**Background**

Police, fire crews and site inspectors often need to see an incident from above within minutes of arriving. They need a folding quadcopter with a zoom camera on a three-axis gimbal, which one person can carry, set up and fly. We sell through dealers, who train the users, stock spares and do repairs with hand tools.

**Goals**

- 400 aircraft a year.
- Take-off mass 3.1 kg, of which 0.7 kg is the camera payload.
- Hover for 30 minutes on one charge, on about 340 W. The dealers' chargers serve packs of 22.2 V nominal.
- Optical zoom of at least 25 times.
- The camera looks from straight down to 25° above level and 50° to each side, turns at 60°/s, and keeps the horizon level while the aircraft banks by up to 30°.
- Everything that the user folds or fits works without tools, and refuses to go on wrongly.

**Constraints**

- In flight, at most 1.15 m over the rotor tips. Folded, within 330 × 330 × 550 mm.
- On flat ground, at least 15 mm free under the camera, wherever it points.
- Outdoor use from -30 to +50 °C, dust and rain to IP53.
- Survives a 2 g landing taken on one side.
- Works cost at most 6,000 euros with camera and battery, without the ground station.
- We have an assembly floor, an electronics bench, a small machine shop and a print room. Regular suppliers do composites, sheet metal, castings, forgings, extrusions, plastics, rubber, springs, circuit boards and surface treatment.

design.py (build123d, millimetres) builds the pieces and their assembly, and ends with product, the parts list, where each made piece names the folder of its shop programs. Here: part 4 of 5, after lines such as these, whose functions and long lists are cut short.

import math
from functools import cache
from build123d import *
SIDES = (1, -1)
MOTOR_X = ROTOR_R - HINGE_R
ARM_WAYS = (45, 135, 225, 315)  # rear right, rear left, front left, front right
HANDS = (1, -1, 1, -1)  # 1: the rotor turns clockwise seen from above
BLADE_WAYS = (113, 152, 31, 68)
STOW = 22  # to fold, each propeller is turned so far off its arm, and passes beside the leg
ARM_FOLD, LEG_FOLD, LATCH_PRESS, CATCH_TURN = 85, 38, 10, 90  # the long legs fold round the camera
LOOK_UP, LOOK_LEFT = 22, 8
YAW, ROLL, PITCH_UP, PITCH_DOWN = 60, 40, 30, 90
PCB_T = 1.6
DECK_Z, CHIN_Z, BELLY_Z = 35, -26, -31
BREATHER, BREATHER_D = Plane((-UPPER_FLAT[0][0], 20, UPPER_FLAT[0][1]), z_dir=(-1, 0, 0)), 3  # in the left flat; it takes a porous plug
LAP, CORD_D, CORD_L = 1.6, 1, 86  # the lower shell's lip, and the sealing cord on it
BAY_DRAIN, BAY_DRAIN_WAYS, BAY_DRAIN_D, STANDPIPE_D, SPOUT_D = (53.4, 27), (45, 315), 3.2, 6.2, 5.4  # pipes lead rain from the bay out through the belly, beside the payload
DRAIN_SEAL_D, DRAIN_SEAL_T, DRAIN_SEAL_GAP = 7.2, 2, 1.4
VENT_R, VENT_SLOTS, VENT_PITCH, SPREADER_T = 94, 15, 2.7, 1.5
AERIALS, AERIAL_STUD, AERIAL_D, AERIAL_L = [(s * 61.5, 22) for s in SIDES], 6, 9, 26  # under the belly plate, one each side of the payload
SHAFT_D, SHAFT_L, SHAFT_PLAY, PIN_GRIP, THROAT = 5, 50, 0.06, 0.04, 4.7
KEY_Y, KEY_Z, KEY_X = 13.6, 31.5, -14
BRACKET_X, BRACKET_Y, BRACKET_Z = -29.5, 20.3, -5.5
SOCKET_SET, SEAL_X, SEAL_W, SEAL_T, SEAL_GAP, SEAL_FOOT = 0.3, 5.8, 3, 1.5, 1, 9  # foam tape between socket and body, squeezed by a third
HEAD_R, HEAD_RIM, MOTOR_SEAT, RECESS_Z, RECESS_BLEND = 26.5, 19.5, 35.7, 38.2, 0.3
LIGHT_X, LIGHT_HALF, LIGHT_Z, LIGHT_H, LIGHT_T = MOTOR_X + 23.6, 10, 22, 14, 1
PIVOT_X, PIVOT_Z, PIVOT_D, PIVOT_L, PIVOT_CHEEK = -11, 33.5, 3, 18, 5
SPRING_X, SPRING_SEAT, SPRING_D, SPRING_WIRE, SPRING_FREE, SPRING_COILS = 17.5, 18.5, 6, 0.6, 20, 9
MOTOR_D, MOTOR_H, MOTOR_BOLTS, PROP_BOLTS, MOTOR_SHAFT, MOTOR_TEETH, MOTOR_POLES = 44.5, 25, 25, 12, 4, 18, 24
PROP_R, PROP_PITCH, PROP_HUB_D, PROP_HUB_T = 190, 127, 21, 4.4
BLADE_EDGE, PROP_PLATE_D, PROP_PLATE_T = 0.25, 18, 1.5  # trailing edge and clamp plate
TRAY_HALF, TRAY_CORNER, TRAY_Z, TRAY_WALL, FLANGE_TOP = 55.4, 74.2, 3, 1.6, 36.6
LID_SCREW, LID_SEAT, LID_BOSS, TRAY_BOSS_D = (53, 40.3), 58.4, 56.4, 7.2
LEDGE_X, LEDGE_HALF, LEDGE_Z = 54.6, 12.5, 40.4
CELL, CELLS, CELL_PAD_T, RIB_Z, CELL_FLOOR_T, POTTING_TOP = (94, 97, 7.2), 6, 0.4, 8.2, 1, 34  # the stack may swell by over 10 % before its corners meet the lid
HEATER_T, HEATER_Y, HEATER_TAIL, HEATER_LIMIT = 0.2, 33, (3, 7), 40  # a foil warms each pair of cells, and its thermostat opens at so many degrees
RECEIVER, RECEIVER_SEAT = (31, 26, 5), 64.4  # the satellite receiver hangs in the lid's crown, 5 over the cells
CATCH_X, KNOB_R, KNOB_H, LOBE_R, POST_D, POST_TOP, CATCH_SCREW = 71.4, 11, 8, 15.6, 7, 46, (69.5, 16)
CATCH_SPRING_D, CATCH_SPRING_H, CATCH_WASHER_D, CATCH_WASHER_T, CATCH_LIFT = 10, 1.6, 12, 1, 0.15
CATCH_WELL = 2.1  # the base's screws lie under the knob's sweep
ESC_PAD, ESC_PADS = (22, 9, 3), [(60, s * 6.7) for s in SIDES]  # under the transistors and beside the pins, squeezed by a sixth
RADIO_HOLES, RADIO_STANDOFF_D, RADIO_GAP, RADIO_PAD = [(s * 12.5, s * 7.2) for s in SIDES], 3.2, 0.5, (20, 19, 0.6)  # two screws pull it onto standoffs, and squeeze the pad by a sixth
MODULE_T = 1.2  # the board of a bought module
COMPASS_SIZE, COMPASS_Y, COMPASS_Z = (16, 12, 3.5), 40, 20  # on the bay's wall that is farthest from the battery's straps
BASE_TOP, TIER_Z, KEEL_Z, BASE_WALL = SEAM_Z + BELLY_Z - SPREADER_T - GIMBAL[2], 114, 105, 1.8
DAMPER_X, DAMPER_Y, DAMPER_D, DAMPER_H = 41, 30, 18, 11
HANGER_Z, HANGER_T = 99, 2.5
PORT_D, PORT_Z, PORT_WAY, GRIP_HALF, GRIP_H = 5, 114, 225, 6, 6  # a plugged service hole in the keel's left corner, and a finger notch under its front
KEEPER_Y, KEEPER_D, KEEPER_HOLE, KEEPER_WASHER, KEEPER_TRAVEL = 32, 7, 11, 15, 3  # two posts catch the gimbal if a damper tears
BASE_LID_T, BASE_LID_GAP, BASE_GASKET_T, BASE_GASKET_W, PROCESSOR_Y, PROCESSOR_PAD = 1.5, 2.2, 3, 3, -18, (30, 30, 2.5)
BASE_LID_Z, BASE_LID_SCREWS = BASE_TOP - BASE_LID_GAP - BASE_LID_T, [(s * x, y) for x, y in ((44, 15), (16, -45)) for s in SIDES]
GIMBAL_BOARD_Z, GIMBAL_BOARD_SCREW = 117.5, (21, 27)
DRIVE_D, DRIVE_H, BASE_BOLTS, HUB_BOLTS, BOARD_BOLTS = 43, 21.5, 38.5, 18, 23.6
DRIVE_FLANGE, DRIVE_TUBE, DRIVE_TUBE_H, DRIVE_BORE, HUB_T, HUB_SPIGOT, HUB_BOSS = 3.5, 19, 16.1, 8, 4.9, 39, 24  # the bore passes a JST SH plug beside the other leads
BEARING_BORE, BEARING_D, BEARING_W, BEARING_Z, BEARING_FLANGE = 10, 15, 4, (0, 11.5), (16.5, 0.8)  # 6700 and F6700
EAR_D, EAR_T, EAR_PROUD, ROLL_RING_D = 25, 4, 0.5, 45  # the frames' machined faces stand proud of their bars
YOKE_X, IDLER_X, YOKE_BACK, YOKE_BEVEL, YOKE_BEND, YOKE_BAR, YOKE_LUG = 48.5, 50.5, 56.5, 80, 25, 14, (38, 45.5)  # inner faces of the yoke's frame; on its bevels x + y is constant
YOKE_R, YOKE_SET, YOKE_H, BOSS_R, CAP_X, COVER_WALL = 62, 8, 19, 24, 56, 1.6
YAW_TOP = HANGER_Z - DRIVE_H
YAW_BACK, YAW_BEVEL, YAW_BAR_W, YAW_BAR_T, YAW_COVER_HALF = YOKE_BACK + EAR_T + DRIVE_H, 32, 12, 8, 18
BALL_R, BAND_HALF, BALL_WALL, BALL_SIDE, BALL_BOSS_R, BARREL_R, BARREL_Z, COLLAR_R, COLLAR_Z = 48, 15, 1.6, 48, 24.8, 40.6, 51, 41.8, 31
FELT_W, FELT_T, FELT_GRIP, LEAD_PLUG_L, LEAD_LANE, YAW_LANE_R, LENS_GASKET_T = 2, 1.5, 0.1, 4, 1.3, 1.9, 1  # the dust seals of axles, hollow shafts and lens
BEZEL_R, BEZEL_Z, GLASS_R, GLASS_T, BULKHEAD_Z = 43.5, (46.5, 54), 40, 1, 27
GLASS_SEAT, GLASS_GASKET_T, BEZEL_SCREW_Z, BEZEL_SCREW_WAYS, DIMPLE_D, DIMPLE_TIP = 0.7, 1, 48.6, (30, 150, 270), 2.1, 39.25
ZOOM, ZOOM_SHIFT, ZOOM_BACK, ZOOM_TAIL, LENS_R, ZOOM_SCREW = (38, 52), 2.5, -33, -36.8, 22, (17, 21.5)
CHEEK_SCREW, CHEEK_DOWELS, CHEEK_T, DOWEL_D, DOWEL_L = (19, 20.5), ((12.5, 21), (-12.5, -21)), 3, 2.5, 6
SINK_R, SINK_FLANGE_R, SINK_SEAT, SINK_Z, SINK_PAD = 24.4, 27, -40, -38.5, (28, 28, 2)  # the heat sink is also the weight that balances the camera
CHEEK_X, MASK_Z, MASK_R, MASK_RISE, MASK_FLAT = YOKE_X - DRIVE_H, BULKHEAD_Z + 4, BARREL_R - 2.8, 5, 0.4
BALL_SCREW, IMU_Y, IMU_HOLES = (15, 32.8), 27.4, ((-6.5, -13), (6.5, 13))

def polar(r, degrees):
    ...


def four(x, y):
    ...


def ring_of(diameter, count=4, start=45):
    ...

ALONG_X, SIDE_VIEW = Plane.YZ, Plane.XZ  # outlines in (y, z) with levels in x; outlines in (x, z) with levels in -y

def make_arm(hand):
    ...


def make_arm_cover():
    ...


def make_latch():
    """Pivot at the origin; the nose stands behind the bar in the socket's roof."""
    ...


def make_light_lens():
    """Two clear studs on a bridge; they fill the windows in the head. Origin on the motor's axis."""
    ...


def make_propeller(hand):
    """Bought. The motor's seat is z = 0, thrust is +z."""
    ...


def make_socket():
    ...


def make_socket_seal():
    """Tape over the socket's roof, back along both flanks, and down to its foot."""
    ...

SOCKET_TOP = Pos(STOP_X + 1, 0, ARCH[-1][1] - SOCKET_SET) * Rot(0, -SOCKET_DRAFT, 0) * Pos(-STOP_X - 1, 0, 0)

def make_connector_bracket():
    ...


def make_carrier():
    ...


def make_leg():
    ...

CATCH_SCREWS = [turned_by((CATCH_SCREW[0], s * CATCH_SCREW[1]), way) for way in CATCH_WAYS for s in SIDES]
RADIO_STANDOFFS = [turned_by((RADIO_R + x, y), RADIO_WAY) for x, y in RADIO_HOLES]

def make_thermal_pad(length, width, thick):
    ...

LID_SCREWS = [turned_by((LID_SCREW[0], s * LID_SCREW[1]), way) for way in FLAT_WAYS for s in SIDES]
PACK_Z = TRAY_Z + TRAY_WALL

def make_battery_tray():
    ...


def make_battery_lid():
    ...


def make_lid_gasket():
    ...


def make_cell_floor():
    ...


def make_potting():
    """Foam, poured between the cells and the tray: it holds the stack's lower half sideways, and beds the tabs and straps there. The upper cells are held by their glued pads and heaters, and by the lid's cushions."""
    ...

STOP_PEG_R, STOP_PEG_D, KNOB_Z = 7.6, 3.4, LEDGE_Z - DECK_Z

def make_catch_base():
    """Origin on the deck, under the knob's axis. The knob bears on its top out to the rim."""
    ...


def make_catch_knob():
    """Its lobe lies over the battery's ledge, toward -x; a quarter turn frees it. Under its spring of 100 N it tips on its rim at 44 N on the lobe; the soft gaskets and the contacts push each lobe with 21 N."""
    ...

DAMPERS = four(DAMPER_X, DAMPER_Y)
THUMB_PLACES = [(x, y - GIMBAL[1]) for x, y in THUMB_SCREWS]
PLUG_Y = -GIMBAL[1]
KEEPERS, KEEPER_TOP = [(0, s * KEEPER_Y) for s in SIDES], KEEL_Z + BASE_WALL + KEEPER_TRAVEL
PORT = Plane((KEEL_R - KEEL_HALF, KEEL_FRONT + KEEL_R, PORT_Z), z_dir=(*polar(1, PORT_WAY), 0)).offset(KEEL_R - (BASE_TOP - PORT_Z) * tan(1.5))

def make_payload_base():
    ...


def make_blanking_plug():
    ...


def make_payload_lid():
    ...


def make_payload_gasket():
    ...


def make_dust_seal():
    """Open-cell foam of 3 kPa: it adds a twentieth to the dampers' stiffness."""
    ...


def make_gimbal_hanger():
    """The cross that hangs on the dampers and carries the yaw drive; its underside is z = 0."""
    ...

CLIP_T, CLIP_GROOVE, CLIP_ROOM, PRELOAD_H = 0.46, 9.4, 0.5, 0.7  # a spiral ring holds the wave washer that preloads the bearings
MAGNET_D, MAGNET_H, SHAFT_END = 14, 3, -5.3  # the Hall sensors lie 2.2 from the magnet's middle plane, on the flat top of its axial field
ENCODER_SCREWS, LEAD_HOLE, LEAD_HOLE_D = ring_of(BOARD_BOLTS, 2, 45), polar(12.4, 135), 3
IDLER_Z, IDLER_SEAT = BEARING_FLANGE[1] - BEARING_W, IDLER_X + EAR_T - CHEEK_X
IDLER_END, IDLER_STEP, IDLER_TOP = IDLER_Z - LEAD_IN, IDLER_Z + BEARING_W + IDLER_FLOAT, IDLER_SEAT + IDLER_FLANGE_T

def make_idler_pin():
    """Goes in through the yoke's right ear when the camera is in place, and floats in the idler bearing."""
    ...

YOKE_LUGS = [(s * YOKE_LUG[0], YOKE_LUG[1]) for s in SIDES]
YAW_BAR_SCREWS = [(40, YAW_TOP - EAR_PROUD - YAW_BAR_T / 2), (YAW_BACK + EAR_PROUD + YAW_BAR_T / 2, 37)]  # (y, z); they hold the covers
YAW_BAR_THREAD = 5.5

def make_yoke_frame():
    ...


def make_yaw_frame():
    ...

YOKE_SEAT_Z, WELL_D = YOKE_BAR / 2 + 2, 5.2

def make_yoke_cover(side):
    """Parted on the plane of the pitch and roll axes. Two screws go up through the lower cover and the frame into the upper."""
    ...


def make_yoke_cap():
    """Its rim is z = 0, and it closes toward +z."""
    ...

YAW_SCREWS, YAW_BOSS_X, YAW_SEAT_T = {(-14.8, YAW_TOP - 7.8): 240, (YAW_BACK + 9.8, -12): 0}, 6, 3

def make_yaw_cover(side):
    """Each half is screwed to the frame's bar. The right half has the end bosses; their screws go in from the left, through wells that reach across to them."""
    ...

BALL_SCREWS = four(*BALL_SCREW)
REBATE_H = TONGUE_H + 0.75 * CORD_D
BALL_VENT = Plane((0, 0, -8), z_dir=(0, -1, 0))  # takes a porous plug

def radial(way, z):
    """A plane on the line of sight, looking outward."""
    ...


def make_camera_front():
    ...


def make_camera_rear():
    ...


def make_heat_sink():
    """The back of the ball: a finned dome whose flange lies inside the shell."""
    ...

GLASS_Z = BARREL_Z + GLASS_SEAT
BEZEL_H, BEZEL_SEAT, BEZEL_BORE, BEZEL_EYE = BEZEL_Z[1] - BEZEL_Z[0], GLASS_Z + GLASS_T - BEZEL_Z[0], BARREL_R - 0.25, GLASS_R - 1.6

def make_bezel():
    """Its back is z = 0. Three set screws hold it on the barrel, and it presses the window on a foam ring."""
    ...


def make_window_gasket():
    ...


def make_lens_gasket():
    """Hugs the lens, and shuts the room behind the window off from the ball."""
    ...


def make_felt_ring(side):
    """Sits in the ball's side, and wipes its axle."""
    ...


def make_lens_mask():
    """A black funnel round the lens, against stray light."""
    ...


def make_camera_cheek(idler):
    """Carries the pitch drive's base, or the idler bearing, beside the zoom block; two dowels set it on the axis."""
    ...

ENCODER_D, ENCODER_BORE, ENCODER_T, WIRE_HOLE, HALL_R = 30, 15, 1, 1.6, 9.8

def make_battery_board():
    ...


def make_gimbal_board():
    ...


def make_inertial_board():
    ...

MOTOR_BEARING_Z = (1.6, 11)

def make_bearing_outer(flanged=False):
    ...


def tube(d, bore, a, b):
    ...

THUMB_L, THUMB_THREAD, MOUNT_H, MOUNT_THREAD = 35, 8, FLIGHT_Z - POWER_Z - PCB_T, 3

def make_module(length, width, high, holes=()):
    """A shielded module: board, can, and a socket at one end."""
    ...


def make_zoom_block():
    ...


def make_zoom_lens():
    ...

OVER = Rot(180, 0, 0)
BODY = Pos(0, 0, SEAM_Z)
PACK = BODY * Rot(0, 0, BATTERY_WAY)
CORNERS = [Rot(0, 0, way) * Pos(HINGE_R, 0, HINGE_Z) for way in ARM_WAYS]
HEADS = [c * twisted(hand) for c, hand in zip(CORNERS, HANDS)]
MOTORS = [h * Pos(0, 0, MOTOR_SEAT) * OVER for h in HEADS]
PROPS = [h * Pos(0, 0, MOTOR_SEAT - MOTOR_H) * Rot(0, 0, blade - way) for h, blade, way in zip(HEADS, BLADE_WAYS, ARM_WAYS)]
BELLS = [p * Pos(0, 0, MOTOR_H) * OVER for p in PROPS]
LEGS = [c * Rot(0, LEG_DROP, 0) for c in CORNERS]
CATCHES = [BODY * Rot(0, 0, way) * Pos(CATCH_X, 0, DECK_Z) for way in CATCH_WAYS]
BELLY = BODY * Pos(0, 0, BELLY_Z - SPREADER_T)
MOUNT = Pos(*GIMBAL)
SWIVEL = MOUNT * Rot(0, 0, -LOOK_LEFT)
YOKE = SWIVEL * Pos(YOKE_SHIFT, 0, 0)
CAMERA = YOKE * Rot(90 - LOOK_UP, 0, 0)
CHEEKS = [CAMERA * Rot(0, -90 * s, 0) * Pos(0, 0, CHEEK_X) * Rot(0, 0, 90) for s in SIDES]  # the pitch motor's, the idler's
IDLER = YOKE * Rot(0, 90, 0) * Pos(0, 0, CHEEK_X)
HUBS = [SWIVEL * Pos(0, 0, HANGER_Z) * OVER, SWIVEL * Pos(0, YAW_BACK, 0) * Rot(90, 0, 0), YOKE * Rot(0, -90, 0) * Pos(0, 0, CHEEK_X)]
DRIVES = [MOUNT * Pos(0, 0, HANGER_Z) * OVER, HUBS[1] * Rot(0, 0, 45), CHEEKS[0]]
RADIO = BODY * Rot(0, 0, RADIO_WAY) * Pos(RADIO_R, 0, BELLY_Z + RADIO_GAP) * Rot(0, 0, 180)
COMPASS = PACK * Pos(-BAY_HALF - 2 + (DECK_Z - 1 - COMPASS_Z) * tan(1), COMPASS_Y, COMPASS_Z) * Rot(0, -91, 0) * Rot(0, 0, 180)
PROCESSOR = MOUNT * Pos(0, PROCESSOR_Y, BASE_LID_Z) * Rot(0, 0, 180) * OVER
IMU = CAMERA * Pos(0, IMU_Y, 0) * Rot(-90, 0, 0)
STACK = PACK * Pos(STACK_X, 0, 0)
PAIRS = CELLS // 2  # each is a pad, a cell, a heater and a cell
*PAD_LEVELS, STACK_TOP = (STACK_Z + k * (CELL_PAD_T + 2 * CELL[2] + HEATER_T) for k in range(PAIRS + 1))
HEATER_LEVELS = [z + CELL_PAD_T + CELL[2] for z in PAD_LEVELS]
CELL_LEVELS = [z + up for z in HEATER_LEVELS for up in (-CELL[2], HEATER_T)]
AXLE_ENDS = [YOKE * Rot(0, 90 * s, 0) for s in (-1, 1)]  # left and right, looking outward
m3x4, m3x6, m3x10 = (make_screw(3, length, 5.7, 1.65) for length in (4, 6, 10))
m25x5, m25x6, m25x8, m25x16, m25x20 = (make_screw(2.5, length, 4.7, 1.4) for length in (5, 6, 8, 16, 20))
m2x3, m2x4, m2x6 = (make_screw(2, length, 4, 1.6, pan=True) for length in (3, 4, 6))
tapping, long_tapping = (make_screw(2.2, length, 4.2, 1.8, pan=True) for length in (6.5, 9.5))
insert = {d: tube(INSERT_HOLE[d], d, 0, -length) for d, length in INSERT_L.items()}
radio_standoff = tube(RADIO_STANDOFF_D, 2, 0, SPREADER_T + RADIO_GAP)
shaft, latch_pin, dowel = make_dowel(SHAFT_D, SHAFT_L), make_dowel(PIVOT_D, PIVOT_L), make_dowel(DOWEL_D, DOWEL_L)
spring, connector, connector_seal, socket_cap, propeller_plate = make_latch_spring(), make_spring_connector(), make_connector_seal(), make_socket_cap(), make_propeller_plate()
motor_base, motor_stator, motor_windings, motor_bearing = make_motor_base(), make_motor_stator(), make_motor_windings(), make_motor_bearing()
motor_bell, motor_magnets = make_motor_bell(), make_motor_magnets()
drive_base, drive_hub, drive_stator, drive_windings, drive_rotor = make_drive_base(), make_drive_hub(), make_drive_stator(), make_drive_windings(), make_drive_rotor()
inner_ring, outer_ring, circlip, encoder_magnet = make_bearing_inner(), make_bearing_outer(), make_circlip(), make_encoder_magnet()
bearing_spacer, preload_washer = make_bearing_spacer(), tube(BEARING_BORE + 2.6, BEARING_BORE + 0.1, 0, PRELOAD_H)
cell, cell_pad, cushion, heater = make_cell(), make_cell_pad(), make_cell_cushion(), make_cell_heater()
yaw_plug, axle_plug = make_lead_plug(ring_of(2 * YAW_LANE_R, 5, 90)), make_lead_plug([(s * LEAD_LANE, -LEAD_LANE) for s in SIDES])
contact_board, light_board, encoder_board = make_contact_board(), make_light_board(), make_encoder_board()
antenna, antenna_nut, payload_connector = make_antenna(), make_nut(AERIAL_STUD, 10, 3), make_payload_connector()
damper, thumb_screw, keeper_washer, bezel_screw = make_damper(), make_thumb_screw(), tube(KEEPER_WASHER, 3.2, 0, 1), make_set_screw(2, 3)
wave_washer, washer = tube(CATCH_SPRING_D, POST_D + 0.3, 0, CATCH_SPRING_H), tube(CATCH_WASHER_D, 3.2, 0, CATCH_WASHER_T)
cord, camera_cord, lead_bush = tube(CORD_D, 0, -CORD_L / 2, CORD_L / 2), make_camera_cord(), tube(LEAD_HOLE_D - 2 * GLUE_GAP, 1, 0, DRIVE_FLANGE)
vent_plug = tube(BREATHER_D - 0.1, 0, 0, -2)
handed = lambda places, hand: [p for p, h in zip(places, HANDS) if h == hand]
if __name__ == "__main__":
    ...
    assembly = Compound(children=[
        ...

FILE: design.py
        *[BELLY * Pos(*at) * radio_standoff for at in RADIO_STANDOFFS],  # Radio standoff
        *[RADIO * Pos(*at, MODULE_T) * m2x3 for at in RADIO_HOLES],  # Radio screw
        *[BELLY * Pos(*at) * OVER * antenna for at in AERIALS],  # Radio antenna
        *[BODY * Pos(*at, BELLY_Z) * antenna_nut for at in AERIALS],  # Antenna nut
        COMPASS * make_module(*COMPASS_SIZE),  # Compass-1
        BELLY * OVER * payload_connector,  # Payload socket-1
        *[c * make_socket() for c in CORNERS],  # Socket
        *[c * make_socket_seal() for c in CORNERS],  # Socket seal
        *[c * SOCKET_TOP * socket_cap for c in CORNERS],  # Socket cap
        *[c * Rot(90, 0, 0) * Pos(0, 0, -SHAFT_L / 2) * shaft for c in CORNERS],  # Hinge shaft
        *[c * Pos(KEY_X, -hand * KEY_Y, KEY_Z) * Rot(0, 90, 0) * tapping for c, hand in zip(CORNERS, HANDS)],  # Keying screw
        *[c * connector for c in CORNERS],  # Spring connector
        *[c * make_connector_bracket() for c in CORNERS],  # Connector bracket
        *[c * connector_seal for c in CORNERS],  # Connector seal
        *[c * Pos(BRACKET_X - 2, s * BRACKET_Y, BRACKET_Z) * Rot(0, -90, 0) * tapping for c in CORNERS for s in SIDES],  # Bracket screw
        *[leg * make_carrier() for leg in LEGS],  # Leg carrier
        *[leg * make_leg() for leg in LEGS],  # Leg
        *[c * make_arm(1) for c in handed(CORNERS, 1)],  # Arm CW
        *[c * make_arm(-1) for c in handed(CORNERS, -1)],  # Arm CCW
        *[c * make_arm_cover() for c in CORNERS],  # Arm cover
        *[c * Pos(PIVOT_X, 0, PIVOT_Z) * make_latch() for c in CORNERS],  # Latch
        *[c * Pos(PIVOT_X, PIVOT_L / 2, PIVOT_Z) * Rot(90, 0, 0) * latch_pin for c in CORNERS],  # Latch pin
        *[c * Pos(SPRING_X, 0, SPRING_SEAT) * spring for c in CORNERS],  # Latch spring
        *[c * contact_board for c in CORNERS],  # Contact board
        *[c * Pos(LIGHT_X, 0, LIGHT_Z) * ALONG_X.location * light_board for c in CORNERS],  # Light board
        *[c * Pos(MOTOR_X, 0, 0) * make_light_lens() for c in CORNERS],  # Light lens
        *[m * motor_base for m in MOTORS],  # Motor base
        *[m * motor_stator for m in MOTORS],  # Motor stator
        *[m * motor_windings for m in MOTORS],  # Motor windings
        *[m * Pos(0, 0, z) * motor_bearing for m in MOTORS for z in MOTOR_BEARING_Z],  # Motor bearing
        *[b * motor_bell for b in BELLS],  # Motor bell
        *[b * motor_magnets for b in BELLS],  # Motor magnets
        *[h * Pos(*at, RECESS_Z) * m3x6 for h in HEADS for at in ring_of(MOTOR_BOLTS)],  # Motor screw
        *[p * make_propeller(1) for p in handed(PROPS, 1)],  # Propeller CW
        *[p * make_propeller(-1) for p in handed(PROPS, -1)],  # Propeller CCW
        *[p * Pos(0, 0, -PROP_HUB_T) * propeller_plate for p in PROPS],  # Propeller plate
        *[p * Pos(*at, -PROP_HUB_T - PROP_PLATE_T) * OVER * m3x10 for p in PROPS for at in ring_of(PROP_BOLTS, 2, 0)],  # Propeller screw
        PACK * make_battery_tray(),  # Battery tray-1
        PACK * Pos(0, 0, PACK_Z) * make_battery_board(),  # Battery board-1
        STACK * Pos(0, 0, RIB_Z) * make_cell_floor(),  # Cell floor-1
        *[STACK * Pos(0, 0, z) * cell_pad for z in PAD_LEVELS],  # Cell pad
        *[STACK * Pos(0, 0, z) * heater for z in HEATER_LEVELS],  # Cell heater
        *[STACK * Pos(0, 0, z + CELL[2] * (k % 2)) * Rot(180 * k, 0, 0) * cell for k, z in enumerate(CELL_LEVELS)],  # Cell
        PACK * make_potting(),  # Potting-1
        *[PACK * Pos(0, s * 30, STACK_TOP) * Rot(0, 0, 90) * cushion for s in SIDES],  # Cell cushion
        PACK * Pos(0, 0, RECEIVER_SEAT - RECEIVER[2]) * make_module(*RECEIVER),  # Satellite receiver-1
        PACK * Pos(0, 0, FLANGE_TOP) * make_lid_gasket(),  # Lid gasket-1
        PACK * make_battery_lid(),  # Battery lid-1
        *[PACK * Pos(*at, LID_BOSS) * insert[2] for at in LID_SCREWS],  # Lid insert
        *[PACK * Pos(*at, LID_SEAT) * m2x6 for at in LID_SCREWS],  # Lid screw
        *[c * make_catch_base() for c in CATCHES],  # Catch base
        *[BODY * Pos(*at, LEDGE_Z - CATCH_WELL) * long_tapping for at in CATCH_SCREWS],  # Catch base screw
        *[c * Pos(0, 0, POST_TOP - DECK_Z) * insert[3] for c in CATCHES],  # Catch insert
        *[c * Pos(0, 0, KNOB_Z) * make_catch_knob() for c in CATCHES],  # Catch knob
        *[c * Pos(0, 0, POST_TOP - DECK_Z - CATCH_SPRING_H) * wave_washer for c in CATCHES],  # Catch wave washer
        *[c * Pos(0, 0, POST_TOP - DECK_Z) * washer for c in CATCHES],  # Catch washer
        *[c * Pos(0, 0, POST_TOP - DECK_Z + CATCH_WASHER_T) * m3x6 for c in CATCHES],  # Catch screw
        MOUNT * make_payload_base(),  # Payload base-1
        MOUNT * PORT.location * make_blanking_plug(),  # Blanking plug-1
        *[MOUNT * Pos(*at, TIER_Z) * OVER * insert[3] for at in THUMB_PLACES],  # Captive insert
        *[MOUNT * Pos(*at, TIER_Z) * OVER * thumb_screw for at in THUMB_PLACES],  # Thumb screw
        MOUNT * Pos(0, 0, BASE_LID_Z) * make_payload_lid(),  # Payload lid-1
        MOUNT * Pos(0, 0, BASE_LID_Z + BASE_LID_T) * make_payload_gasket(),  # Payload gasket-1
        MOUNT * Pos(0, PROCESSOR_Y, BASE_LID_Z + BASE_LID_T) * make_thermal_pad(*PROCESSOR_PAD),  # Processor pad-1
        MOUNT * Pos(0, PLUG_Y, BASE_LID_Z + BASE_LID_T) * payload_connector,  # Payload plug-1
        PROCESSOR * make_module(48, 36, 6),  # Video processor-1
        MOUNT * Pos(0, 0, GIMBAL_BOARD_Z) * make_gimbal_board(),  # Gimbal board-1
        *[MOUNT * Pos(*at, z) * insert[2.5] for places, z in ((four(*GIMBAL_BOARD_SCREW), GIMBAL_BOARD_Z), (BASE_LID_SCREWS, BASE_LID_Z)) for at in places],  # Base insert
        *[MOUNT * Pos(*at, GIMBAL_BOARD_Z + PCB_T) * m25x6 for at in four(*GIMBAL_BOARD_SCREW)],  # Gimbal board screw
        *[MOUNT * Pos(*at, BASE_LID_Z + BASE_LID_T) * m25x6 for at in BASE_LID_SCREWS],  # Payload lid screw
        *[MOUNT * Pos(*at, TIER_Z - DAMPER_H) * damper for at in DAMPERS],  # Damper
        *[MOUNT * Pos(*at, TIER_Z + BASE_WALL) * m3x6 for at in DAMPERS],  # Upper damper screw
        *[MOUNT * Pos(*at, TIER_Z - DAMPER_H - HANGER_T) * OVER * m3x6 for at in DAMPERS],  # Lower damper screw
        MOUNT * Pos(0, 0, HANGER_Z) * make_gimbal_hanger(),  # Gimbal hanger-1
        MOUNT * Pos(0, 0, HANGER_Z + HANGER_T) * make_dust_seal(),  # Dust seal-1
        *[MOUNT * Pos(*at, KEEPER_TOP) * insert[3] for at in KEEPERS],  # Keeper insert
        *[MOUNT * Pos(*at, KEEPER_TOP) * keeper_washer for at in KEEPERS],  # Keeper washer
        *[MOUNT * Pos(*at, KEEPER_TOP + 1) * m3x6 for at in KEEPERS],  # Keeper screw
        *[d * drive_base for d in DRIVES],  # Drive base
        *[h * drive_hub for h in HUBS],  # Drive hub
        *[d * Pos(0, 0, z) * outer_ring for d in DRIVES for z in BEARING_Z],  # Bearing outer ring
        *[h * Pos(0, 0, z) * inner_ring for h in HUBS for z in BEARING_Z],  # Bearing inner ring
        *[d * Pos(0, 0, BEARING_Z[0] + BEARING_W) * bearing_spacer for d in DRIVES],  # Bearing spacer
        *[h * Pos(0, 0, BEARING_Z[0] - PRELOAD_H) * preload_washer for h in HUBS],  # Preload washer
        *[h * Pos(0, 0, BEARING_Z[0] - PRELOAD_H - CLIP_T) * circlip for h in HUBS],  # Circlip
        *[d * drive_stator for d in DRIVES],  # Drive stator
        *[d * drive_windings for d in DRIVES],  # Drive windings
        *[h * drive_rotor for h in HUBS],  # Drive rotor
        *[h * Pos(0, 0, SHAFT_END) * encoder_magnet for h in HUBS],  # Encoder magnet
        *[d * OVER * encoder_board for d in DRIVES],  # Encoder board
        *[d * Pos(*at, -ENCODER_T) * OVER * m2x4 for d in DRIVES for at in ENCODER_SCREWS],  # Encoder screw
        *[d * Pos(*at, -t) * OVER * m25x6 for d, t in ((DRIVES[0], HANGER_T), (DRIVES[2], CHEEK_T)) for at in ring_of(BASE_BOLTS, 4, 0)],  # Drive screw
        *[DRIVES[1] * Pos(*at, -EAR_T) * OVER * m25x8 for at in ring_of(BASE_BOLTS, 4, 0)],  # Roll drive screw
        *[h * Pos(*at, DRIVE_H + EAR_T) * m25x8 for h in HUBS for at in ring_of(HUB_BOLTS)],  # Hub screw
        *[d * Pos(*LEAD_HOLE) * lead_bush for d in DRIVES],  # Lead bush
        SWIVEL * Pos(0, 0, YAW_TOP - 1) * yaw_plug,  # Yaw lead plug-1
        *[end * Pos(0, 0, YOKE_X - LEAD_PLUG_L) * axle_plug for end in AXLE_ENDS],  # Axle lead plug
        AXLE_ENDS[0] * Pos(0, 0, BALL_SIDE - FELT_T) * make_felt_ring(-1),  # Hub felt-1
        AXLE_ENDS[1] * Pos(0, 0, BALL_SIDE - FELT_T) * make_felt_ring(1),  # Idler felt-1
        CHEEKS[1] * Pos(0, 0, IDLER_Z) * make_bearing_outer(True),  # Idler outer ring-1
        IDLER * Pos(0, 0, IDLER_Z) * inner_ring,  # Idler inner ring-1
        IDLER * make_idler_pin(),  # Idler pin-1
        *[IDLER * Pos(*at, IDLER_TOP) * m25x5 for at in ring_of(HUB_BOLTS)],  # Idler screw
        SWIVEL * make_yaw_frame(),  # Yaw frame-1
        SWIVEL * make_yaw_cover(1),  # Yaw cover right-1
        SWIVEL * make_yaw_cover(-1),  # Yaw cover left-1
        *[SWIVEL * Pos(YAW_BOSS_X - YAW_SEAT_T, *at) * Rot(0, -90, 0) * long_tapping for at in YAW_SCREWS],  # Yaw cover screw
        *[SWIVEL * Pos(s * YAW_COVER_HALF, *at) * Rot(0, 90 * s, 0) * m25x16 for s in SIDES for at in YAW_BAR_SCREWS],  # Yaw bar screw
        YOKE * make_yoke_frame(),  # Yoke frame-1
        YOKE * make_yoke_cover(1),  # Yoke cover-1
        YOKE * Rot(0, 180, 0) * make_yoke_cover(-1),  # Lower yoke cover-1
        *[YOKE * Pos(*at, YOKE_BAR / 2) * OVER * insert[2.5] for at in YOKE_LUGS],  # Yoke insert
        *[YOKE * Pos(*at, -YOKE_SEAT_Z) * OVER * m25x20 for at in YOKE_LUGS],  # Yoke screw
        *[YOKE * Rot(0, 90 * s, 0) * Pos(0, 0, CAP_X) * make_yoke_cap() for s in SIDES],  # Yoke cap
        CAMERA * make_zoom_block(),  # Zoom block-1
        CAMERA * Pos(0, 0, BULKHEAD_Z + 4) * make_zoom_lens(),  # Zoom lens-1
        CHEEKS[0] * OVER * make_camera_cheek(False),  # Camera cheek-1
        CHEEKS[1] * OVER * make_camera_cheek(True),  # Idler cheek-1
        *[c * OVER * Pos(*at) * dowel for c in CHEEKS for at in CHEEK_DOWELS],  # Cheek dowel
        *[c * Pos(*at) * m25x8 for c in CHEEKS for at in four(*CHEEK_SCREW)],  # Cheek screw
        IMU * make_inertial_board(),  # Inertial board-1
        *[IMU * Pos(*at, ENCODER_T) * m2x4 for at in IMU_HOLES],  # Inertial board screw
        CAMERA * make_camera_front(),  # Camera front-1
        CAMERA * make_camera_rear(),  # Camera rear-1
        *[CAMERA * Rot(0, 0, turn) * Pos(0, 0, REBATE_H - CORD_D / 2) * camera_cord for turn in (0, 180)],  # Camera seal
        CAMERA * make_heat_sink(),  # Heat sink-1
        CAMERA * Pos(0, 0, SINK_Z) * make_thermal_pad(*SINK_PAD),  # Camera pad-1
        *[CAMERA * Pos(*at, BULKHEAD_Z + 2) * m25x6 for at in four(*ZOOM_SCREW)],  # Bulkhead screw
        *[CAMERA * Pos(*at) * OVER * insert[2.5] for at in BALL_SCREWS],  # Camera insert
        *[CAMERA * Pos(*at, -2) * OVER * m25x6 for at in BALL_SCREWS],  # Camera screw
        *[place * vent_plug for place in (CAMERA * BALL_VENT.offset(BALL_R + 0.4).location, BODY * BREATHER.offset(-0.1).location)],  # Vent plug
        CAMERA * Pos(0, 0, MASK_Z - LENS_GASKET_T) * make_lens_gasket(),  # Lens gasket-1
        CAMERA * Pos(0, 0, MASK_Z) * make_lens_mask(),  # Lens mask-1
        CAMERA * Pos(0, 0, BARREL_Z) * make_window_gasket(),  # Window gasket-1
        CAMERA * Pos(0, 0, GLASS_Z) * tube(2 * GLASS_R, 0, 0, GLASS_T),  # Camera window-1
        CAMERA * Pos(0, 0, BEZEL_Z[0]) * make_bezel(),  # Bezel-1
        *[CAMERA * radial(turn, BEZEL_SCREW_Z).location * Pos(0, 0, DIMPLE_TIP + 3.45) * bezel_screw for turn in BEZEL_SCREW_WAYS],  # Bezel screw
    ])

    def copies(name, *numbers):
        return [f"{name}-{n}" for n in numbers]

    def first(name, count):
        return copies(name, *range(1, count + 1))

    def share(name, k, each):
        """The copies that belong to the k-th corner or drive, counted from 1."""
        return copies(name, *range(each * (k - 1) + 1, each * k + 1))

    def spot(place, x=0, y=0, z=0):
        return [round(v, 3) for v in (place * Pos(x, y, z)).position]

    def way(place, x=0, y=0, z=0):
        return [round(v, 6) for v in (place * Pos(x, y, z)).position - place.position]

    def put(what, direction=None, travel=20, **more):
        return {"put": [what] if isinstance(what, str) else what, **({"from": direction, "travel": travel} if direction else {}), **more}

    def made(name, material, finish, **more):
        return {name: {"folder": name.lower().replace(" ", "_"), "material": material, "finish": finish, **more}}

    def bought(names, what, finish=None, grams=None, **more):
        return {name: {"bought": what, **({"finish": finish} if finish else {}), **({"grams": grams} if grams else {}), **more} for name in names.split(", ")}

    def tapped(d, holes, male=False):
        """Threads from (x, y, z) to (x, y, z)."""
        return [{"male": male, "d": d, "pitch": {2: 0.4, 2.5: 0.45, 3: 0.5, 6: 1}[d], "from": list(a), "to": list(b)} for a, b in holes]

    def upright(d, places, a, b, male=False):
        return tapped(d, [((*at, a), (*at, b)) for at in places], male)

    UP, DOWN, THREE, FOUR = [0, 0, 1], [0, 0, -1], (1, 2, 3), (1, 2, 3, 4)
    GREY, BLACK, WHITE, YELLOW, CARBON, GREY_PAINT = "#c4c4c0 plastic", "#17181b plastic", "#e6e6e3 plastic", "#d9b21f plastic", "#2e2f33 plastic", "#c4c4c0 paint"

    NYLON, SHEET, BAR, CASTING = "PA6-GF30", "aluminium 5052-H32", "aluminium 6061-T6", "aluminium A356"
    ROTOR_MOTOR, GIMBAL_MOTOR = "brushless outrunner motor 4006, 380 KV, 22.2 V 14 A, shaft 4", "frameless brushless gimbal motor 3506, 12 V 0.9 A, 14 ohm, bore 19"
    ZOOM_CAMERA = "zoom camera block, 30 x optical, 20 MP, 12 V 4 W"
    GIMBAL_BEARING, IDLER_BEARING = "stainless ball bearing 6700 ZZ, 10 x 15 x 4", "flanged stainless ball bearing F6700 ZZ, 10 x 15 x 4"
    ARMS = ["Arm CW-1", "Arm CCW-1", "Arm CW-2", "Arm CCW-2"]
    PROPELLERS = [name.replace("Arm", "Propeller") for name in ARMS]
    zoom_threads = (upright(2.5, four(*ZOOM_SCREW), BULKHEAD_Z, BULKHEAD_Z - 5)
                    + tapped(2.5, [((s * (CHEEK_X - CHEEK_T), *at), (s * (CHEEK_X - CHEEK_T - 6), *at)) for s in SIDES for at in four(*CHEEK_SCREW)])
                    + tapped(2, [((a, IMU_Y, -b), (a, IMU_Y - 4, -b)) for a, b in IMU_HOLES]))

    yoke_threads = tapped(2.5, [((IDLER_X + EAR_T, *at), (IDLER_X, *at)) for at in ring_of(HUB_BOLTS)])
    yaw_threads = tapped(2.5, [((s * YAW_BAR_W / 2, *at), (s * (YAW_BAR_W / 2 - YAW_BAR_THREAD), *at)) for s in SIDES for at in YAW_BAR_SCREWS])
    bezel_threads = tapped(2, [[(*polar(r, turn), BEZEL_SCREW_Z - BEZEL_Z[0]) for r in (BEZEL_R, BEZEL_BORE)] for turn in BEZEL_SCREW_WAYS])

    pieces = {  # every screw in a metal thread has a locking patch
        **made("Lower body", "PC", GREY), **made("Upper body", "PC", GREY), **made("Heat spreader", SHEET, GREY_PAINT),
        **made("Socket", NYLON, BLACK), **made("Socket cap", NYLON, BLACK), **made("Connector bracket", NYLON, BLACK), **made("Leg carrier", NYLON, GREY), **made("Leg", NYLON, GREY),
        **made("Arm CW", NYLON, BLACK), **made("Arm CCW", NYLON, BLACK), **made("Arm cover", NYLON, BLACK), **made("Light lens", "PC", "clear"),
        **made("Latch", "acetal (POM)", BLACK), **made("Latch spring", "stainless steel 304", "stainless steel"),
        **made("Battery tray", "PC", GREY), **made("Battery lid", "PC", GREY), **made("Cell floor", "PC", "clear"), **made("Catch base", NYLON, GREY), **made("Catch knob", "acetal (POM)", WHITE),
        **made("Connector gasket", "foam", "black foam"), **made("Lid gasket", "foam", "dark grey foam"), **made("Bay gasket", "foam", "dark grey foam"),
        **made("Payload gasket", "foam", "black foam"), **made("Window gasket", "foam", "black foam"), **made("Cell pad", "foam", "black foam"), **made("Cell cushion", "foam", "black foam"),
        **made("Dust seal", "foam", "black foam"), **made("Lens gasket", "foam", "black foam"), **made("Hub felt", "felt", "grey felt"), **made("Idler felt", "felt", "grey felt"),
        **made("Payload base", "PC", GREY), **made("Payload lid", SHEET, "aluminium"), **made("Gimbal hanger", NYLON, GREY),
        **made("Drive base", BAR, "black anodised", threads=upright(2.5, ring_of(BASE_BOLTS, 4, 0), 0, DRIVE_FLANGE) + upright(2, ENCODER_SCREWS, 0, DRIVE_FLANGE)),
        **made("Drive hub", BAR, "black anodised", threads=upright(2.5, ring_of(HUB_BOLTS), DRIVE_H, DRIVE_H - HUB_T)),
        **made("Bearing spacer", BAR, "aluminium"), **made("Idler pin", BAR, "black anodised"),
        **made("Yaw frame", CASTING, "aluminium", threads=yaw_threads), **made("Yoke frame", CASTING, "aluminium", threads=yoke_threads),
        **made("Camera cheek", SHEET, "aluminium"), **made("Idler cheek", SHEET, "aluminium"),
        **made("Yaw cover right", "PC", GREY), **made("Yaw cover left", "PC", GREY), **made("Yoke cover", "PC", GREY), **made("Lower yoke cover", "PC", GREY), **made("Yoke cap", "PC", GREY),
        **made("Camera front", "PC", GREY), **made("Camera rear", "PC", GREY), **made("Lens mask", "PC", BLACK),
        **made("Heat sink", BAR, "clear anodised aluminium"), **made("Bezel", BAR, "black anodised", threads=bezel_threads),
        **{name: entry for board_name in ("Motor controller", "Power board", "Flight board", "Battery board", "Contact board", "Light board", "Gimbal board", "Inertial board", "Encoder board")
           for name, entry in made(board_name, "FR4", "green").items()},
        **bought("Body insert, Rim insert, Belly insert, Catch insert, Captive insert, Keeper insert", "INSERT M3x5"), **bought("Base insert, Camera insert, Yoke insert", "INSERT M2.5x4"), **bought("Lid insert", "INSERT M2x4"),
        **bought("Propeller screw", "ISO7380 M3x10", "stainless steel"), **bought("Flight board screw", "ISO7380 M3x4", "stainless steel"),
        **bought("Belly screw, Motor screw, Catch screw, Upper damper screw, Lower damper screw, Keeper screw", "ISO7380 M3x6", "stainless steel"),
        **bought("Controller screw, Idler screw", "ISO7380 M2.5x5", "stainless steel"),
        **bought("Gimbal board screw, Payload lid screw, Drive screw, Bulkhead screw, Camera screw", "ISO7380 M2.5x6", "stainless steel"),
        **bought("Roll drive screw, Hub screw, Cheek screw", "ISO7380 M2.5x8", "stainless steel"),
        **bought("Yaw bar screw", "ISO7380 M2.5x16", "stainless steel"), **bought("Yoke screw", "ISO7380 M2.5x20", "stainless steel"),
        **bought("Body screw, Rim screw", "self-sealing button head screw M3 x 10, O-ring under the head", "stainless steel", 0.7, material="stainless steel 304", threads=upright(3, [(0, 0)], 0, -10, True)),
        **bought("Lid screw", "self-sealing pan head screw M2 x 6, O-ring under the head", "stainless steel", 0.25, material="stainless steel 304", threads=upright(2, [(0, 0)], 0, -6, True)),
        **bought("Encoder screw, Inertial board screw", "ISO7045 M2x4", "stainless steel"), **bought("Bezel screw", "ISO4026 M2x3", "stainless steel"),
        **bought("Keying screw, Bracket screw", "TAPPING 2.2x6.5", "stainless steel"), **bought("Catch base screw, Yaw cover screw", "TAPPING 2.2x9.5", "stainless steel"),
        **bought("Controller standoff", "STANDOFF M2.5x4"), **bought("Stack standoff", "STANDOFF M3x16"), **bought("Antenna nut", f"ISO4035 M{AERIAL_STUD}", "stainless steel"),
        **bought("Radio standoff", "self-clinching standoff M2 x 2, for a hole of 3.2", "stainless steel", 0.08, material="stainless steel 304", threads=upright(2, [(0, 0)], 0, SPREADER_T + RADIO_GAP)),
        **bought("Radio screw", "ISO7045 M2x3", "stainless steel"),
        **bought("Hinge shaft", f"hardened dowel pin {SHAFT_D} m6 x {SHAFT_L}, ISO 8734, stainless C1", "stainless steel", 7.6, material="stainless steel 420"),
        **bought("Latch pin", f"ISO2338 {PIVOT_D}x{PIVOT_L}", "stainless steel"), **bought("Cheek dowel", f"ISO2338 {DOWEL_D}x{DOWEL_L}", "stainless steel"),
        **bought("Bearing inner ring", GIMBAL_BEARING, "stainless steel", 0.7, material="stainless steel 420"), **bought("Bearing outer ring", GIMBAL_BEARING, "stainless steel", 1.2, material="stainless steel 420"),
        **bought("Idler inner ring", IDLER_BEARING, "stainless steel", 0.7, material="stainless steel 420"), **bought("Idler outer ring", IDLER_BEARING, "stainless steel", 1.4, material="stainless steel 420"),
        **bought("Circlip", "spiral retaining ring for a shaft of 10, groove 9.4 x 0.5", "stainless steel", 0.1, material="stainless spring steel 301", flexible=True),
        **bought("Preload washer", "wave spring washer 10.1 x 12.6, 1.4 high when free, 25 N at 0.7", "stainless steel", 0.1, material="stainless spring steel 301", flexible=True),
        **bought("Board mount", f"hollow silicone vibration mount 7 x {MOUNT_H:.0f} M3, stud and tapped hole, 0.25 N/mm", "black rubber", 0.8, material="silicone",
                 threads=upright(3, [(0, 0)], 0, -6, True) + upright(3, [(0, 0)], MOUNT_H, MOUNT_H - MOUNT_THREAD)),
        **bought("Thumb screw", f"captive knurled thumb screw M3 x {THUMB_L}, thread {THUMB_THREAD} long", "blackened steel", 3, material="stainless steel 304",
                 threads=upright(3, [(0, 0)], THUMB_THREAD - THUMB_L, -THUMB_L, True)),
        **bought("Catch wave washer", "nested wave spring with shim ends, 7.3 x 10, 2.6 high when free, 100 N at 1.6", "stainless steel", 0.3, material="stainless spring steel 301", flexible=True),
        **bought("Catch washer", f"penny washer M3, 3.2 x {CATCH_WASHER_D} x 1", "blackened steel", 0.8, material="stainless steel 304"),
        **bought("Keeper washer", f"penny washer M3, 3.2 x {KEEPER_WASHER} x 1", "stainless steel", 1.3, material="stainless steel 304"),
        **bought("Seam seal", f"EPDM sealing cord {CORD_D} mm, {CORD_L} long", "dark grey rubber", 0.1, material="rubber EPDM"),
        **bought("Camera seal", f"EPDM sealing cord {CORD_D} mm, 110 long", "dark grey rubber", 0.1, material="rubber EPDM"),
        **bought("Socket seal", f"self-adhesive closed-cell foam tape {SEAL_W} x {SEAL_T}, 165 long", "black foam", 0.1, material="foam"),
        **bought("Connector seal", "polyurethane sealant, 0.8 ml", "dark grey rubber", 0.9, material="rubber"),
        **bought("Potting", "flame-retardant polyurethane potting foam, 0.2 g/ml", "#d9cfa8 foam", 13, material="foam"),
        **bought("Drain seal", f"self-adhesive closed-cell foam washer {BAY_DRAIN_D} x {DRAIN_SEAL_D} x {DRAIN_SEAL_T}", "black foam", 0.02, material="foam"),
        **bought("Yaw lead plug, Axle lead plug", f"soft foam plug for a bore of {DRIVE_BORE}, {LEAD_PLUG_L} long, slit for leads", "black foam", 0.02, material="foam"),
        **bought("Vent plug", f"porous vent plug for a hole of {BREATHER_D}, 2 long, sintered stainless steel, water-repellent", "stainless steel", 0.07, material="stainless steel 304"),
        **bought("Lead bush", "nylon insulating bush 3 x 1 x 3.5", WHITE, 0.05, material="PA6"),
        **bought("Blanking plug", f"rubber blanking plug for a hole of {PORT_D}", "black rubber", 0.1, material="rubber EPDM"),
        **{name: entry for pad_name, size, grams in (("Thermal pad", ESC_PAD, 1.6), ("Processor pad", PROCESSOR_PAD, 6), ("Camera pad", SINK_PAD, 4), ("Radio pad", RADIO_PAD, 0.7))
           for name, entry in bought(pad_name, "thermal gap pad {} x {} x {}, 3 W/mK".format(*size), "#7c8ea0 rubber", grams, material="silicone").items()},
        **bought("Damper", f"hollow silicone vibration mount {DAMPER_D} x {DAMPER_H} M3, two tapped holes, 2 N/mm", "black rubber", 3, material="silicone",
                 threads=upright(3, [(0, 0)], 0, 5) + upright(3, [(0, 0)], DAMPER_H, DAMPER_H - 5)),
        **bought("Propeller CW", "carbon propeller 15 x 5 in, balanced, clockwise", CARBON, 21, material="carbon fibre"),
        **bought("Propeller CCW", "carbon propeller 15 x 5 in, balanced, anticlockwise", CARBON, 21, material="carbon fibre"),
        **bought("Propeller plate", f"propeller clamp plate {PROP_PLATE_D} x {PROP_PLATE_T}, two M3 at {PROP_BOLTS}", "black anodised", 0.9, material=BAR),
        **bought("Phase socket", "keyed power socket for boards, 3 poles at 3.5 mm, 15 A", YELLOW, 1.3), **bought("Phase plug", "keyed power plug for leads, 3 poles at 3.5 mm, 15 A", YELLOW, 1.3),
        **bought("Supply socket", "keyed power socket for boards, 2 poles at 5 mm, 15 A", YELLOW, 1), **bought("Supply plug", "keyed power plug for leads, 2 poles at 5 mm, 15 A", YELLOW, 1),
        **bought("Spring connector", "spring contact connector, 8 ways at 4 mm, 9 A a way", BLACK, 3),
        **bought("Battery connector", "leaf spring battery connector, 8 power leaves 8 wide, 20 A a leaf, and 8 signal fingers, 2 mm stroke", BLACK, 16),
        **bought("Payload socket", "panel connector, 12 gold pads, 3 A a way", BLACK, 2), **bought("Payload plug", "panel connector, 12 spring contacts, 3 A a way", BLACK, 2),
        **bought("Radio module", "data and video radio module 2.4 GHz, two antenna ports, 5 V 3 W", "tin", 7),
        **bought("Radio antenna", f"stub antenna 2.4 GHz on a sealed M{AERIAL_STUD} stud, with coax lead and U.FL plug", BLACK, 4, threads=upright(AERIAL_STUD, [(0, 0)], 0, -6, True)),
        **bought("Satellite receiver", "GNSS receiver module with patch antenna 25 x 25 x 2, 5 V 0.2 W", "#b9a58a plastic", 11), **bought("Compass", "three-axis compass module, I2C, 3.3 V 0.01 W", "tin", 1),
        **bought("Video processor", "four-core video processor module, 5 V 4 W", "tin", 16),
        **bought("Cell", "lithium polymer pouch cell with welded tabs, {2} x {0} x {1}, 3.7 V, 10 Ah, 37 Wh".format(*CELL), "#c9ccd0 plastic", 171),
        **bought("Cell heater", "self-adhesive polyimide heater foil {} x {}, 22.2 V 15 W, with thermostat {} C and thermal fuse 72 C".format(*CELL[:2], HEATER_LIMIT), "#c8781e plastic", 3.5),
        **bought("Motor base", ROTOR_MOTOR, "black anodised", 9, threads=upright(3, ring_of(MOTOR_BOLTS), 0, 4)),
        **bought("Motor stator", ROTOR_MOTOR, "steel", 24), **bought("Motor windings", ROTOR_MOTOR, "copper", 15), **bought("Motor bearing", ROTOR_MOTOR, "steel", 1),
        **bought("Motor bell", ROTOR_MOTOR, "black anodised", 18, threads=upright(3, ring_of(PROP_BOLTS, 2, 0), MOTOR_H, MOTOR_H - 5)),
        **bought("Motor magnets", ROTOR_MOTOR, "nickel", 7),
        **bought("Drive stator", GIMBAL_MOTOR, "steel", 15), **bought("Drive windings", GIMBAL_MOTOR, "copper", 8), **bought("Drive rotor", GIMBAL_MOTOR, "blackened steel", 20),
        **bought("Encoder magnet", "ring magnet 14 x 10 x 3, magnetised across, neodymium", "nickel", 1.7),
        **bought("Zoom block", ZOOM_CAMERA, BLACK, 200, threads=zoom_threads), **bought("Zoom lens", ZOOM_CAMERA, "#2a2470 plastic", 8),
        **bought("Camera window", f"coated glass window {2 * GLASS_R:g} x {GLASS_T}", "clear", 12.6, material="glass"),
    }

    def motor_fixed(k):
        return [f"Motor base-{k}", f"Motor stator-{k}", f"Motor windings-{k}", *share("Motor bearing", k, 2)]

    def drive_fixed(k):
        return [f"Drive base-{k}", *share("Bearing outer ring", k, 2), f"Bearing spacer-{k}", f"Drive stator-{k}", f"Drive windings-{k}", f"Lead bush-{k}", f"Encoder board-{k}", *share("Encoder screw", k, 2)]

    def drive_turning(k):
        return [f"Drive hub-{k}", *share("Bearing inner ring", k, 2), f"Preload washer-{k}", f"Circlip-{k}", *share("Hub screw", k, 4), f"Drive rotor-{k}", f"Encoder magnet-{k}"]

    YOKE_COVERS, CHEEK_PLATES = ["Yoke cover-1", "Lower yoke cover-1"], ["Camera cheek-1", "Idler cheek-1"]
    LAYERS = [name for k in range(1, PAIRS + 1) for name in (f"Cell pad-{k}", f"Cell-{2 * k - 1}", f"Cell heater-{k}", f"Cell-{2 * k}")]
    bodies = {
        "frame": ["Lower body-1"],
        "battery": ["Battery tray-1", "Battery board-1", "Cell floor-1", *first("Cell pad", PAIRS), *first("Cell heater", PAIRS), *first("Cell", CELLS), "Potting-1", *first("Cell cushion", 2), "Satellite receiver-1",
                    "Lid gasket-1", "Battery lid-1", *first("Lid insert", 8), *first("Lid screw", 8)],
        **{f"catch {k}": [f"Catch knob-{k}"] for k in (1, 2)},
        "yaw arm": [*drive_turning(1), "Yaw lead plug-1", "Yaw frame-1", "Yaw cover right-1", "Yaw cover left-1", *first("Yaw cover screw", 2), *first("Yaw bar screw", 4), *drive_fixed(2), *first("Roll drive screw", 4)],
        "yoke": [*drive_turning(2), "Yoke frame-1", *YOKE_COVERS, *first("Yoke insert", 2), *first("Yoke screw", 2), *first("Yoke cap", 2), *drive_turning(3),
                 "Idler pin-1", "Idler inner ring-1", *first("Idler screw", 4), *first("Axle lead plug", 2)],
        "camera": ["Zoom block-1", "Zoom lens-1", *CHEEK_PLATES, *first("Cheek dowel", 4), *first("Cheek screw", 8), "Inertial board-1", *first("Inertial board screw", 2), "Camera front-1", "Camera rear-1",
                   *first("Camera seal", 2), "Heat sink-1", "Camera pad-1", *first("Bulkhead screw", 4), *first("Camera insert", 4), *first("Camera screw", 4), "Lens mask-1", "Window gasket-1",
                   "Camera window-1", "Bezel-1", *first("Bezel screw", 3), *drive_fixed(3), *share("Drive screw", 2, 4), "Idler outer ring-1", "Hub felt-1", "Idler felt-1", "Lens gasket-1", "Vent plug-1"],
    }
    joints = [
        *({"name": f"catch {k}", "type": "hinge", "on": "frame", "moves": f"catch {k}", "at": spot(c), "axis": UP, "range": [0, CATCH_TURN], "holds_by": [f"Catch wave washer-{k}", f"Catch knob-{k}"]}
          for k, c in enumerate(CATCHES, 1)),
        {"name": "battery", "type": "slide", "on": "frame", "moves": "battery", "at": spot(BODY), "axis": UP, "range": [0, 50], "comes_out": True, "holds_by": "hand", "after": {"catch 1": CATCH_TURN, "catch 2": CATCH_TURN}},
        {"name": "yaw", "type": "hinge", "on": "frame", "moves": "yaw arm", "at": spot(MOUNT, z=YAW_TOP), "axis": UP, "range": [LOOK_LEFT - YAW, LOOK_LEFT + YAW]},
        {"name": "roll", "type": "hinge", "on": "yaw arm", "moves": "yoke", "at": spot(SWIVEL, y=YOKE_BACK), "axis": way(SWIVEL, y=1), "range": [-ROLL, ROLL]},
        {"name": "pitch", "type": "hinge", "on": "yoke", "moves": "camera", "at": spot(YOKE), "axis": way(YOKE, x=1), "range": [LOOK_UP - PITCH_UP, LOOK_UP + PITCH_DOWN]},
    ]
    drives = [{"joint": name, "by": [f"Drive stator-{k}", f"Drive rotor-{k}"], "rated": 0.09, "peak": 0.14, "speed": 90} for k, name in enumerate(("yaw", "roll", "pitch"), 1)]
    stops = [{"joint": f"catch {k}", "at": end, "between": [f"Catch knob-{k}", f"Catch base-{k}"]} for k in (1, 2) for end in (0, CATCH_TURN)]
    followers, springs = [], []
    joins = [
        *([name, "Lower body-1", "press"] for name in first("Body insert", 8) + first("Belly insert", 8)),  # all inserts are knurled, and melted in
        *([name, "Upper body-1", "press"] for name in first("Rim insert", 8)),
        *([name, "Heat spreader-1", "press"] for name in first("Controller standoff", 8) + first("Stack standoff", 4) + first("Radio standoff", 2)),  # self-clinching
        *([name, "Heat spreader-1", "glue"] for name in ("Payload socket-1", *first("Thermal pad", 8), "Radio pad-1")), ["Battery connector-1", "Power board-1", "solder"],
        *([name, "Upper body-1", "glue"] for name in ("Connector gasket-1", "Bay gasket-1", "Compass-1")), *([name, "Lower body-1", "glue"] for name in first("Seam seal", 4) + first("Drain seal", 2)),
        ["Heat spreader-1", "Lower body-1", "glue"],  # a bead of silicone round the floor's opening keeps out rain from the rim; the screws carry the load
        *([f"{kind} socket-{k}", f"Motor controller-{k}", "solder"] for k in FOUR for kind in ("Phase", "Supply")),
        *([f"{kind} plug-{k}", f"{kind} socket-{k}", "press"] for k in FOUR for kind in ("Phase", "Supply")),  # their sprung pins grip
        *([name, "Battery tray-1", "press"] for name in first("Lid insert", 8)),
        *([name, "Battery tray-1", "glue"] for name in ("Battery board-1", "Cell floor-1", "Potting-1")), ["Cell pad-1", "Cell floor-1", "glue"],
        *([above, below, "glue"] for below, above in zip(LAYERS, LAYERS[1:])),
        *([name, LAYERS[-1], "glue"] for name in first("Cell cushion", 2)), ["Satellite receiver-1", "Battery lid-1", "glue"],
        *([f"Catch insert-{k}", f"Catch base-{k}", "press"] for k in (1, 2)),
        *([name, "Payload base-1", "press"] for name in (*first("Base insert", 8), *first("Captive insert", 2), "Blanking plug-1")), *([name, "Gimbal hanger-1", "press"] for name in first("Keeper insert", 2)),
        *([name, "Payload lid-1", "glue"] for name in ("Payload plug-1", "Video processor-1", "Payload gasket-1", "Processor pad-1")),
        *([name, f"Drive base-{k}", "glue"] for k in THREE for name in (*share("Bearing outer ring", k, 2), f"Bearing spacer-{k}", f"Drive stator-{k}", f"Lead bush-{k}")),
        *([name, f"Drive hub-{k}", "glue"] for k in THREE for name in (*share("Bearing inner ring", k, 2), f"Drive rotor-{k}", f"Encoder magnet-{k}")),  # the bond sets while the wave washer preloads the rings
        *([f"Circlip-{k}", f"Drive hub-{k}", "snap"] for k in THREE), ["Idler outer ring-1", "Idler cheek-1", "glue"],
        *([name, cheek, "press"] for k, cheek in enumerate(CHEEK_PLATES, 1) for name in share("Cheek dowel", k, 2)),
        *([name, "Yoke cover-1", "press"] for name in first("Yoke insert", 2)),
        *([cap, cover, "glue"] for cap in first("Yoke cap", 2) for cover in YOKE_COVERS),  # on foam tape, so that they prise off to reach the hub screws
        ["Zoom lens-1", "Zoom block-1", "glue"],  # one unit, as it is bought
        *([name, "Camera front-1", "press"] for name in first("Camera insert", 4)),
        *([name, "Camera front-1", "glue"] for name in ("Lens gasket-1", "Window gasket-1", *first("Camera seal", 2), "Hub felt-1", "Idler felt-1")),  # on tape that peels off
        ["Lens mask-1", "Lens gasket-1", "glue"], *(["Dust seal-1", name, "glue"] for name in ("Gimbal hanger-1", "Payload base-1")),
        ["Vent plug-1", "Camera rear-1", "glue"], ["Vent plug-2", "Upper body-1", "glue"],  # in silicone, since a press would craze the shells
        ["Yaw lead plug-1", "Drive hub-1", "press"], ["Axle lead plug-1", "Drive hub-3", "press"], ["Axle lead plug-2", "Idler pin-1", "press"],
        ["Heat sink-1", "Camera rear-1", "glue"], ["Camera pad-1", "Heat sink-1", "glue"],
    ]
    for k, corner, head, hand, arm, propeller in zip(FOUR, CORNERS, HEADS, HANDS, ARMS, PROPELLERS):
        across, stowed = way(corner, y=1), hand * (BLADE_WAYS[k - 1] - ARM_WAYS[k - 1] - STOW) % 180
        bodies |= {
            f"arm {k}": [arm, f"Arm cover-{k}", f"Latch pin-{k}", f"Latch spring-{k}", f"Contact board-{k}", f"Light board-{k}", f"Light lens-{k}", *motor_fixed(k), *share("Motor screw", k, 4)],
            f"latch {k}": [f"Latch-{k}"],
            f"rotor {k}": [f"Motor bell-{k}", f"Motor magnets-{k}", propeller, f"Propeller plate-{k}", *share("Propeller screw", k, 2)],
            f"leg {k}": [f"Leg carrier-{k}", f"Leg-{k}"],
        }
        joints += [
            {"name": f"arm fold {k}", "type": "hinge", "on": "frame", "moves": f"arm {k}", "at": spot(corner), "axis": across, "range": [0, ARM_FOLD],
             "after": {"pitch": LOOK_UP + PITCH_DOWN, f"rotor {k}": stowed, f"latch {k}": LATCH_PRESS}, "holds_by": [f"Latch-{k}", f"Socket-{k}"], "lifted": True},
            {"name": f"latch {k}", "type": "hinge", "on": f"arm {k}", "moves": f"latch {k}", "at": spot(corner, PIVOT_X, 0, PIVOT_Z), "axis": across, "range": [0, LATCH_PRESS]},
            {"name": f"rotor {k}", "type": "hinge", "on": f"arm {k}", "moves": f"rotor {k}", "at": spot(head, z=MOTOR_SEAT - MOTOR_H), "axis": way(head, z=-hand)},
            {"name": f"leg fold {k}", "type": "hinge", "on": "frame", "moves": f"leg {k}", "at": spot(corner), "axis": across, "range": [0, LEG_FOLD], "lifted": True},
        ]
        stops += [{"joint": f"arm fold {k}", "at": end, "between": [arm, f"Socket-{k}"]} for end in (0, ARM_FOLD)]
        stops += [{"joint": f"leg fold {k}", "at": end, "between": [f"Leg carrier-{k}", f"Socket-{k}"]} for end in (0, LEG_FOLD)]
        stops.append({"joint": f"latch {k}", "at": LATCH_PRESS, "between": [f"Latch-{k}", f"Arm cover-{k}"]})
        followers.append({"joint": f"leg fold {k}", "between": [f"Leg carrier-{k}", f"Arm cover-{k}"], "pushed": True})  # the arm lifts the leg and locks it at both ends; between them the leg follows by its weight
        springs.append({"copy": f"Latch spring-{k}", "from": [f"arm {k}", spot(corner, SPRING_X, 0, SPRING_SEAT)], "to": [f"latch {k}", spot(corner, SPRING_X, 0, PIVOT_Z)]})
        drives.append({"joint": f"rotor {k}", "by": [f"Motor stator-{k}", f"Motor bell-{k}"], "rated": 0.2, "peak": 0.35, "speed": 6500 * 6})
        joins += [[f"Hinge shaft-{k}", f"Socket-{k}", "press"], [f"Leg-{k}", f"Leg carrier-{k}", "snap"], [f"Latch pin-{k}", arm, "press"],
                  *([f"{name}-{k}", f"Socket-{k}", "glue"] for name in ("Socket seal", "Socket cap", "Connector seal")), [f"Connector seal-{k}", f"Spring connector-{k}", "glue"],
                  *([f"{name}-{k}", arm, "glue"] for name in ("Arm cover", "Contact board", "Light board", "Light lens"))]

    def group(name, *inner):
        return {"group": name, "steps": list(inner)}

    def corner_steps(k):
        corner, head, arm = CORNERS[k - 1], HEADS[k - 1], ARMS[k - 1]
        out, inward, across = way(corner, x=1), way(corner, x=-1), way(corner, y=1)
        return [
            group(f"arm {k}", put(arm),
                  put(f"Light lens-{k}", path=[way(corner, x=-2.45), way(corner, z=-30)]), put(f"Light board-{k}", DOWN, 30),
                  put([*motor_fixed(k), f"Motor bell-{k}", f"Motor magnets-{k}"], way(head, z=-1), 35), put(share("Motor screw", k, 4), way(head, z=1)),
                  put(f"Latch-{k}", DOWN, 55), put(f"Latch pin-{k}", across, 35), put(f"Contact board-{k}", DOWN), put(f"Latch spring-{k}", DOWN, 40), put(f"Arm cover-{k}", DOWN, 30),
                  put(PROPELLERS[k - 1], way(head, z=-1)), put(f"Propeller plate-{k}", way(head, z=-1)), put(share("Propeller screw", k, 2), way(head, z=-1))),
            group(f"socket {k}", put(f"Socket-{k}"), put(f"Keying screw-{k}", out, 35), put(f"Socket cap-{k}", UP), put(f"Socket seal-{k}", out, 30)),
            group(f"corner {k}", put(f"@arm {k}"), put(f"Leg carrier-{k}", DOWN, 30), put(f"@socket {k}", path=[[0, 0, 2.4], way(corner, x=-45)], aside={f"Leg carrier-{k}": [0, 0, 2.4]}),
                  put(f"Hinge shaft-{k}", across, 55), put(f"Spring connector-{k}", inward, 30), put(f"Connector bracket-{k}", inward, 30), put(share("Bracket screw", k, 2), inward),
                  put(f"Connector seal-{k}", in_place="poured")),
            put(f"@corner {k}", UP, 60),
        ]

    def drive_steps(k):
        front, back = way(HUBS[k - 1], z=1), way(HUBS[k - 1], z=-1)
        bearing = lambda n: put([f"Bearing inner ring-{n}", f"Bearing outer ring-{n}"], back)
        return [group(f"hub {k}", put(f"Drive hub-{k}"), put(f"Drive rotor-{k}", back, 25)),
                group(f"drive {k}", put(f"Drive base-{k}"), bearing(2 * k), put(f"Bearing spacer-{k}", back), bearing(2 * k - 1), put(f"Lead bush-{k}", back), put([f"Drive stator-{k}", f"Drive windings-{k}"], front),
                      put(f"@hub {k}", front, 25), put(f"Preload washer-{k}", back), put(f"Circlip-{k}", back), put(f"Encoder magnet-{k}", back), put(f"Encoder board-{k}", back), put(share("Encoder screw", k, 2), back))]

    def controller_steps(k):
        return [group(f"controller {k}", put(f"Motor controller-{k}"), put([f"Phase socket-{k}", f"Supply socket-{k}"], UP)), put(f"@controller {k}", UP)]

    SIGHT, BEHIND, RIGHT, LEFT, REAR, FRONT = way(CAMERA, z=1), way(CAMERA, z=-1), way(SWIVEL, x=1), way(SWIVEL, x=-1), way(SWIVEL, y=1), way(SWIVEL, y=-1)
    order = [
        put("Heat spreader-1"), put(first("Controller standoff", 8) + first("Stack standoff", 4) + first("Radio standoff", 2), DOWN), put("Payload socket-1", DOWN),
        put([*first("Thermal pad", 8), "Radio pad-1"], UP), put("Radio module-1", UP), put(first("Radio screw", 2), UP),
        put(first("Radio antenna", 2), DOWN), put(first("Antenna nut", 2), UP), *(step for k in FOUR for step in controller_steps(k)), put(first("Controller screw", 8), UP),
        group("lower body", put("Lower body-1"), put(first("Body insert", 8), UP), put(first("Belly insert", 8), DOWN)), put("@lower body", UP, 40), put(first("Belly screw", 6), DOWN),
        group("power board", put("Power board-1"), put("Battery connector-1", UP)), put("@power board", UP, 30),
        put(first("Board mount", 4), UP), put("Flight board-1", UP, 30), put(first("Flight board screw", 4), UP),
        *(step for k in FOUR for step in corner_steps(k)),
        put(first("Phase plug", 4) + first("Supply plug", 4), UP),  # their leads are soldered to spring connectors and power board on the bench
        put(first("Seam seal", 4) + first("Drain seal", 2), UP),
        group("upper body", put("Upper body-1"), put(first("Rim insert", 8), DOWN), put("Vent plug-2", way(BREATHER.location, z=1)), put("Compass-1", path=[way(COMPASS, z=1.5), [0, 0, -35]]), put("Connector gasket-1", UP, 40), put("Bay gasket-1", UP)),
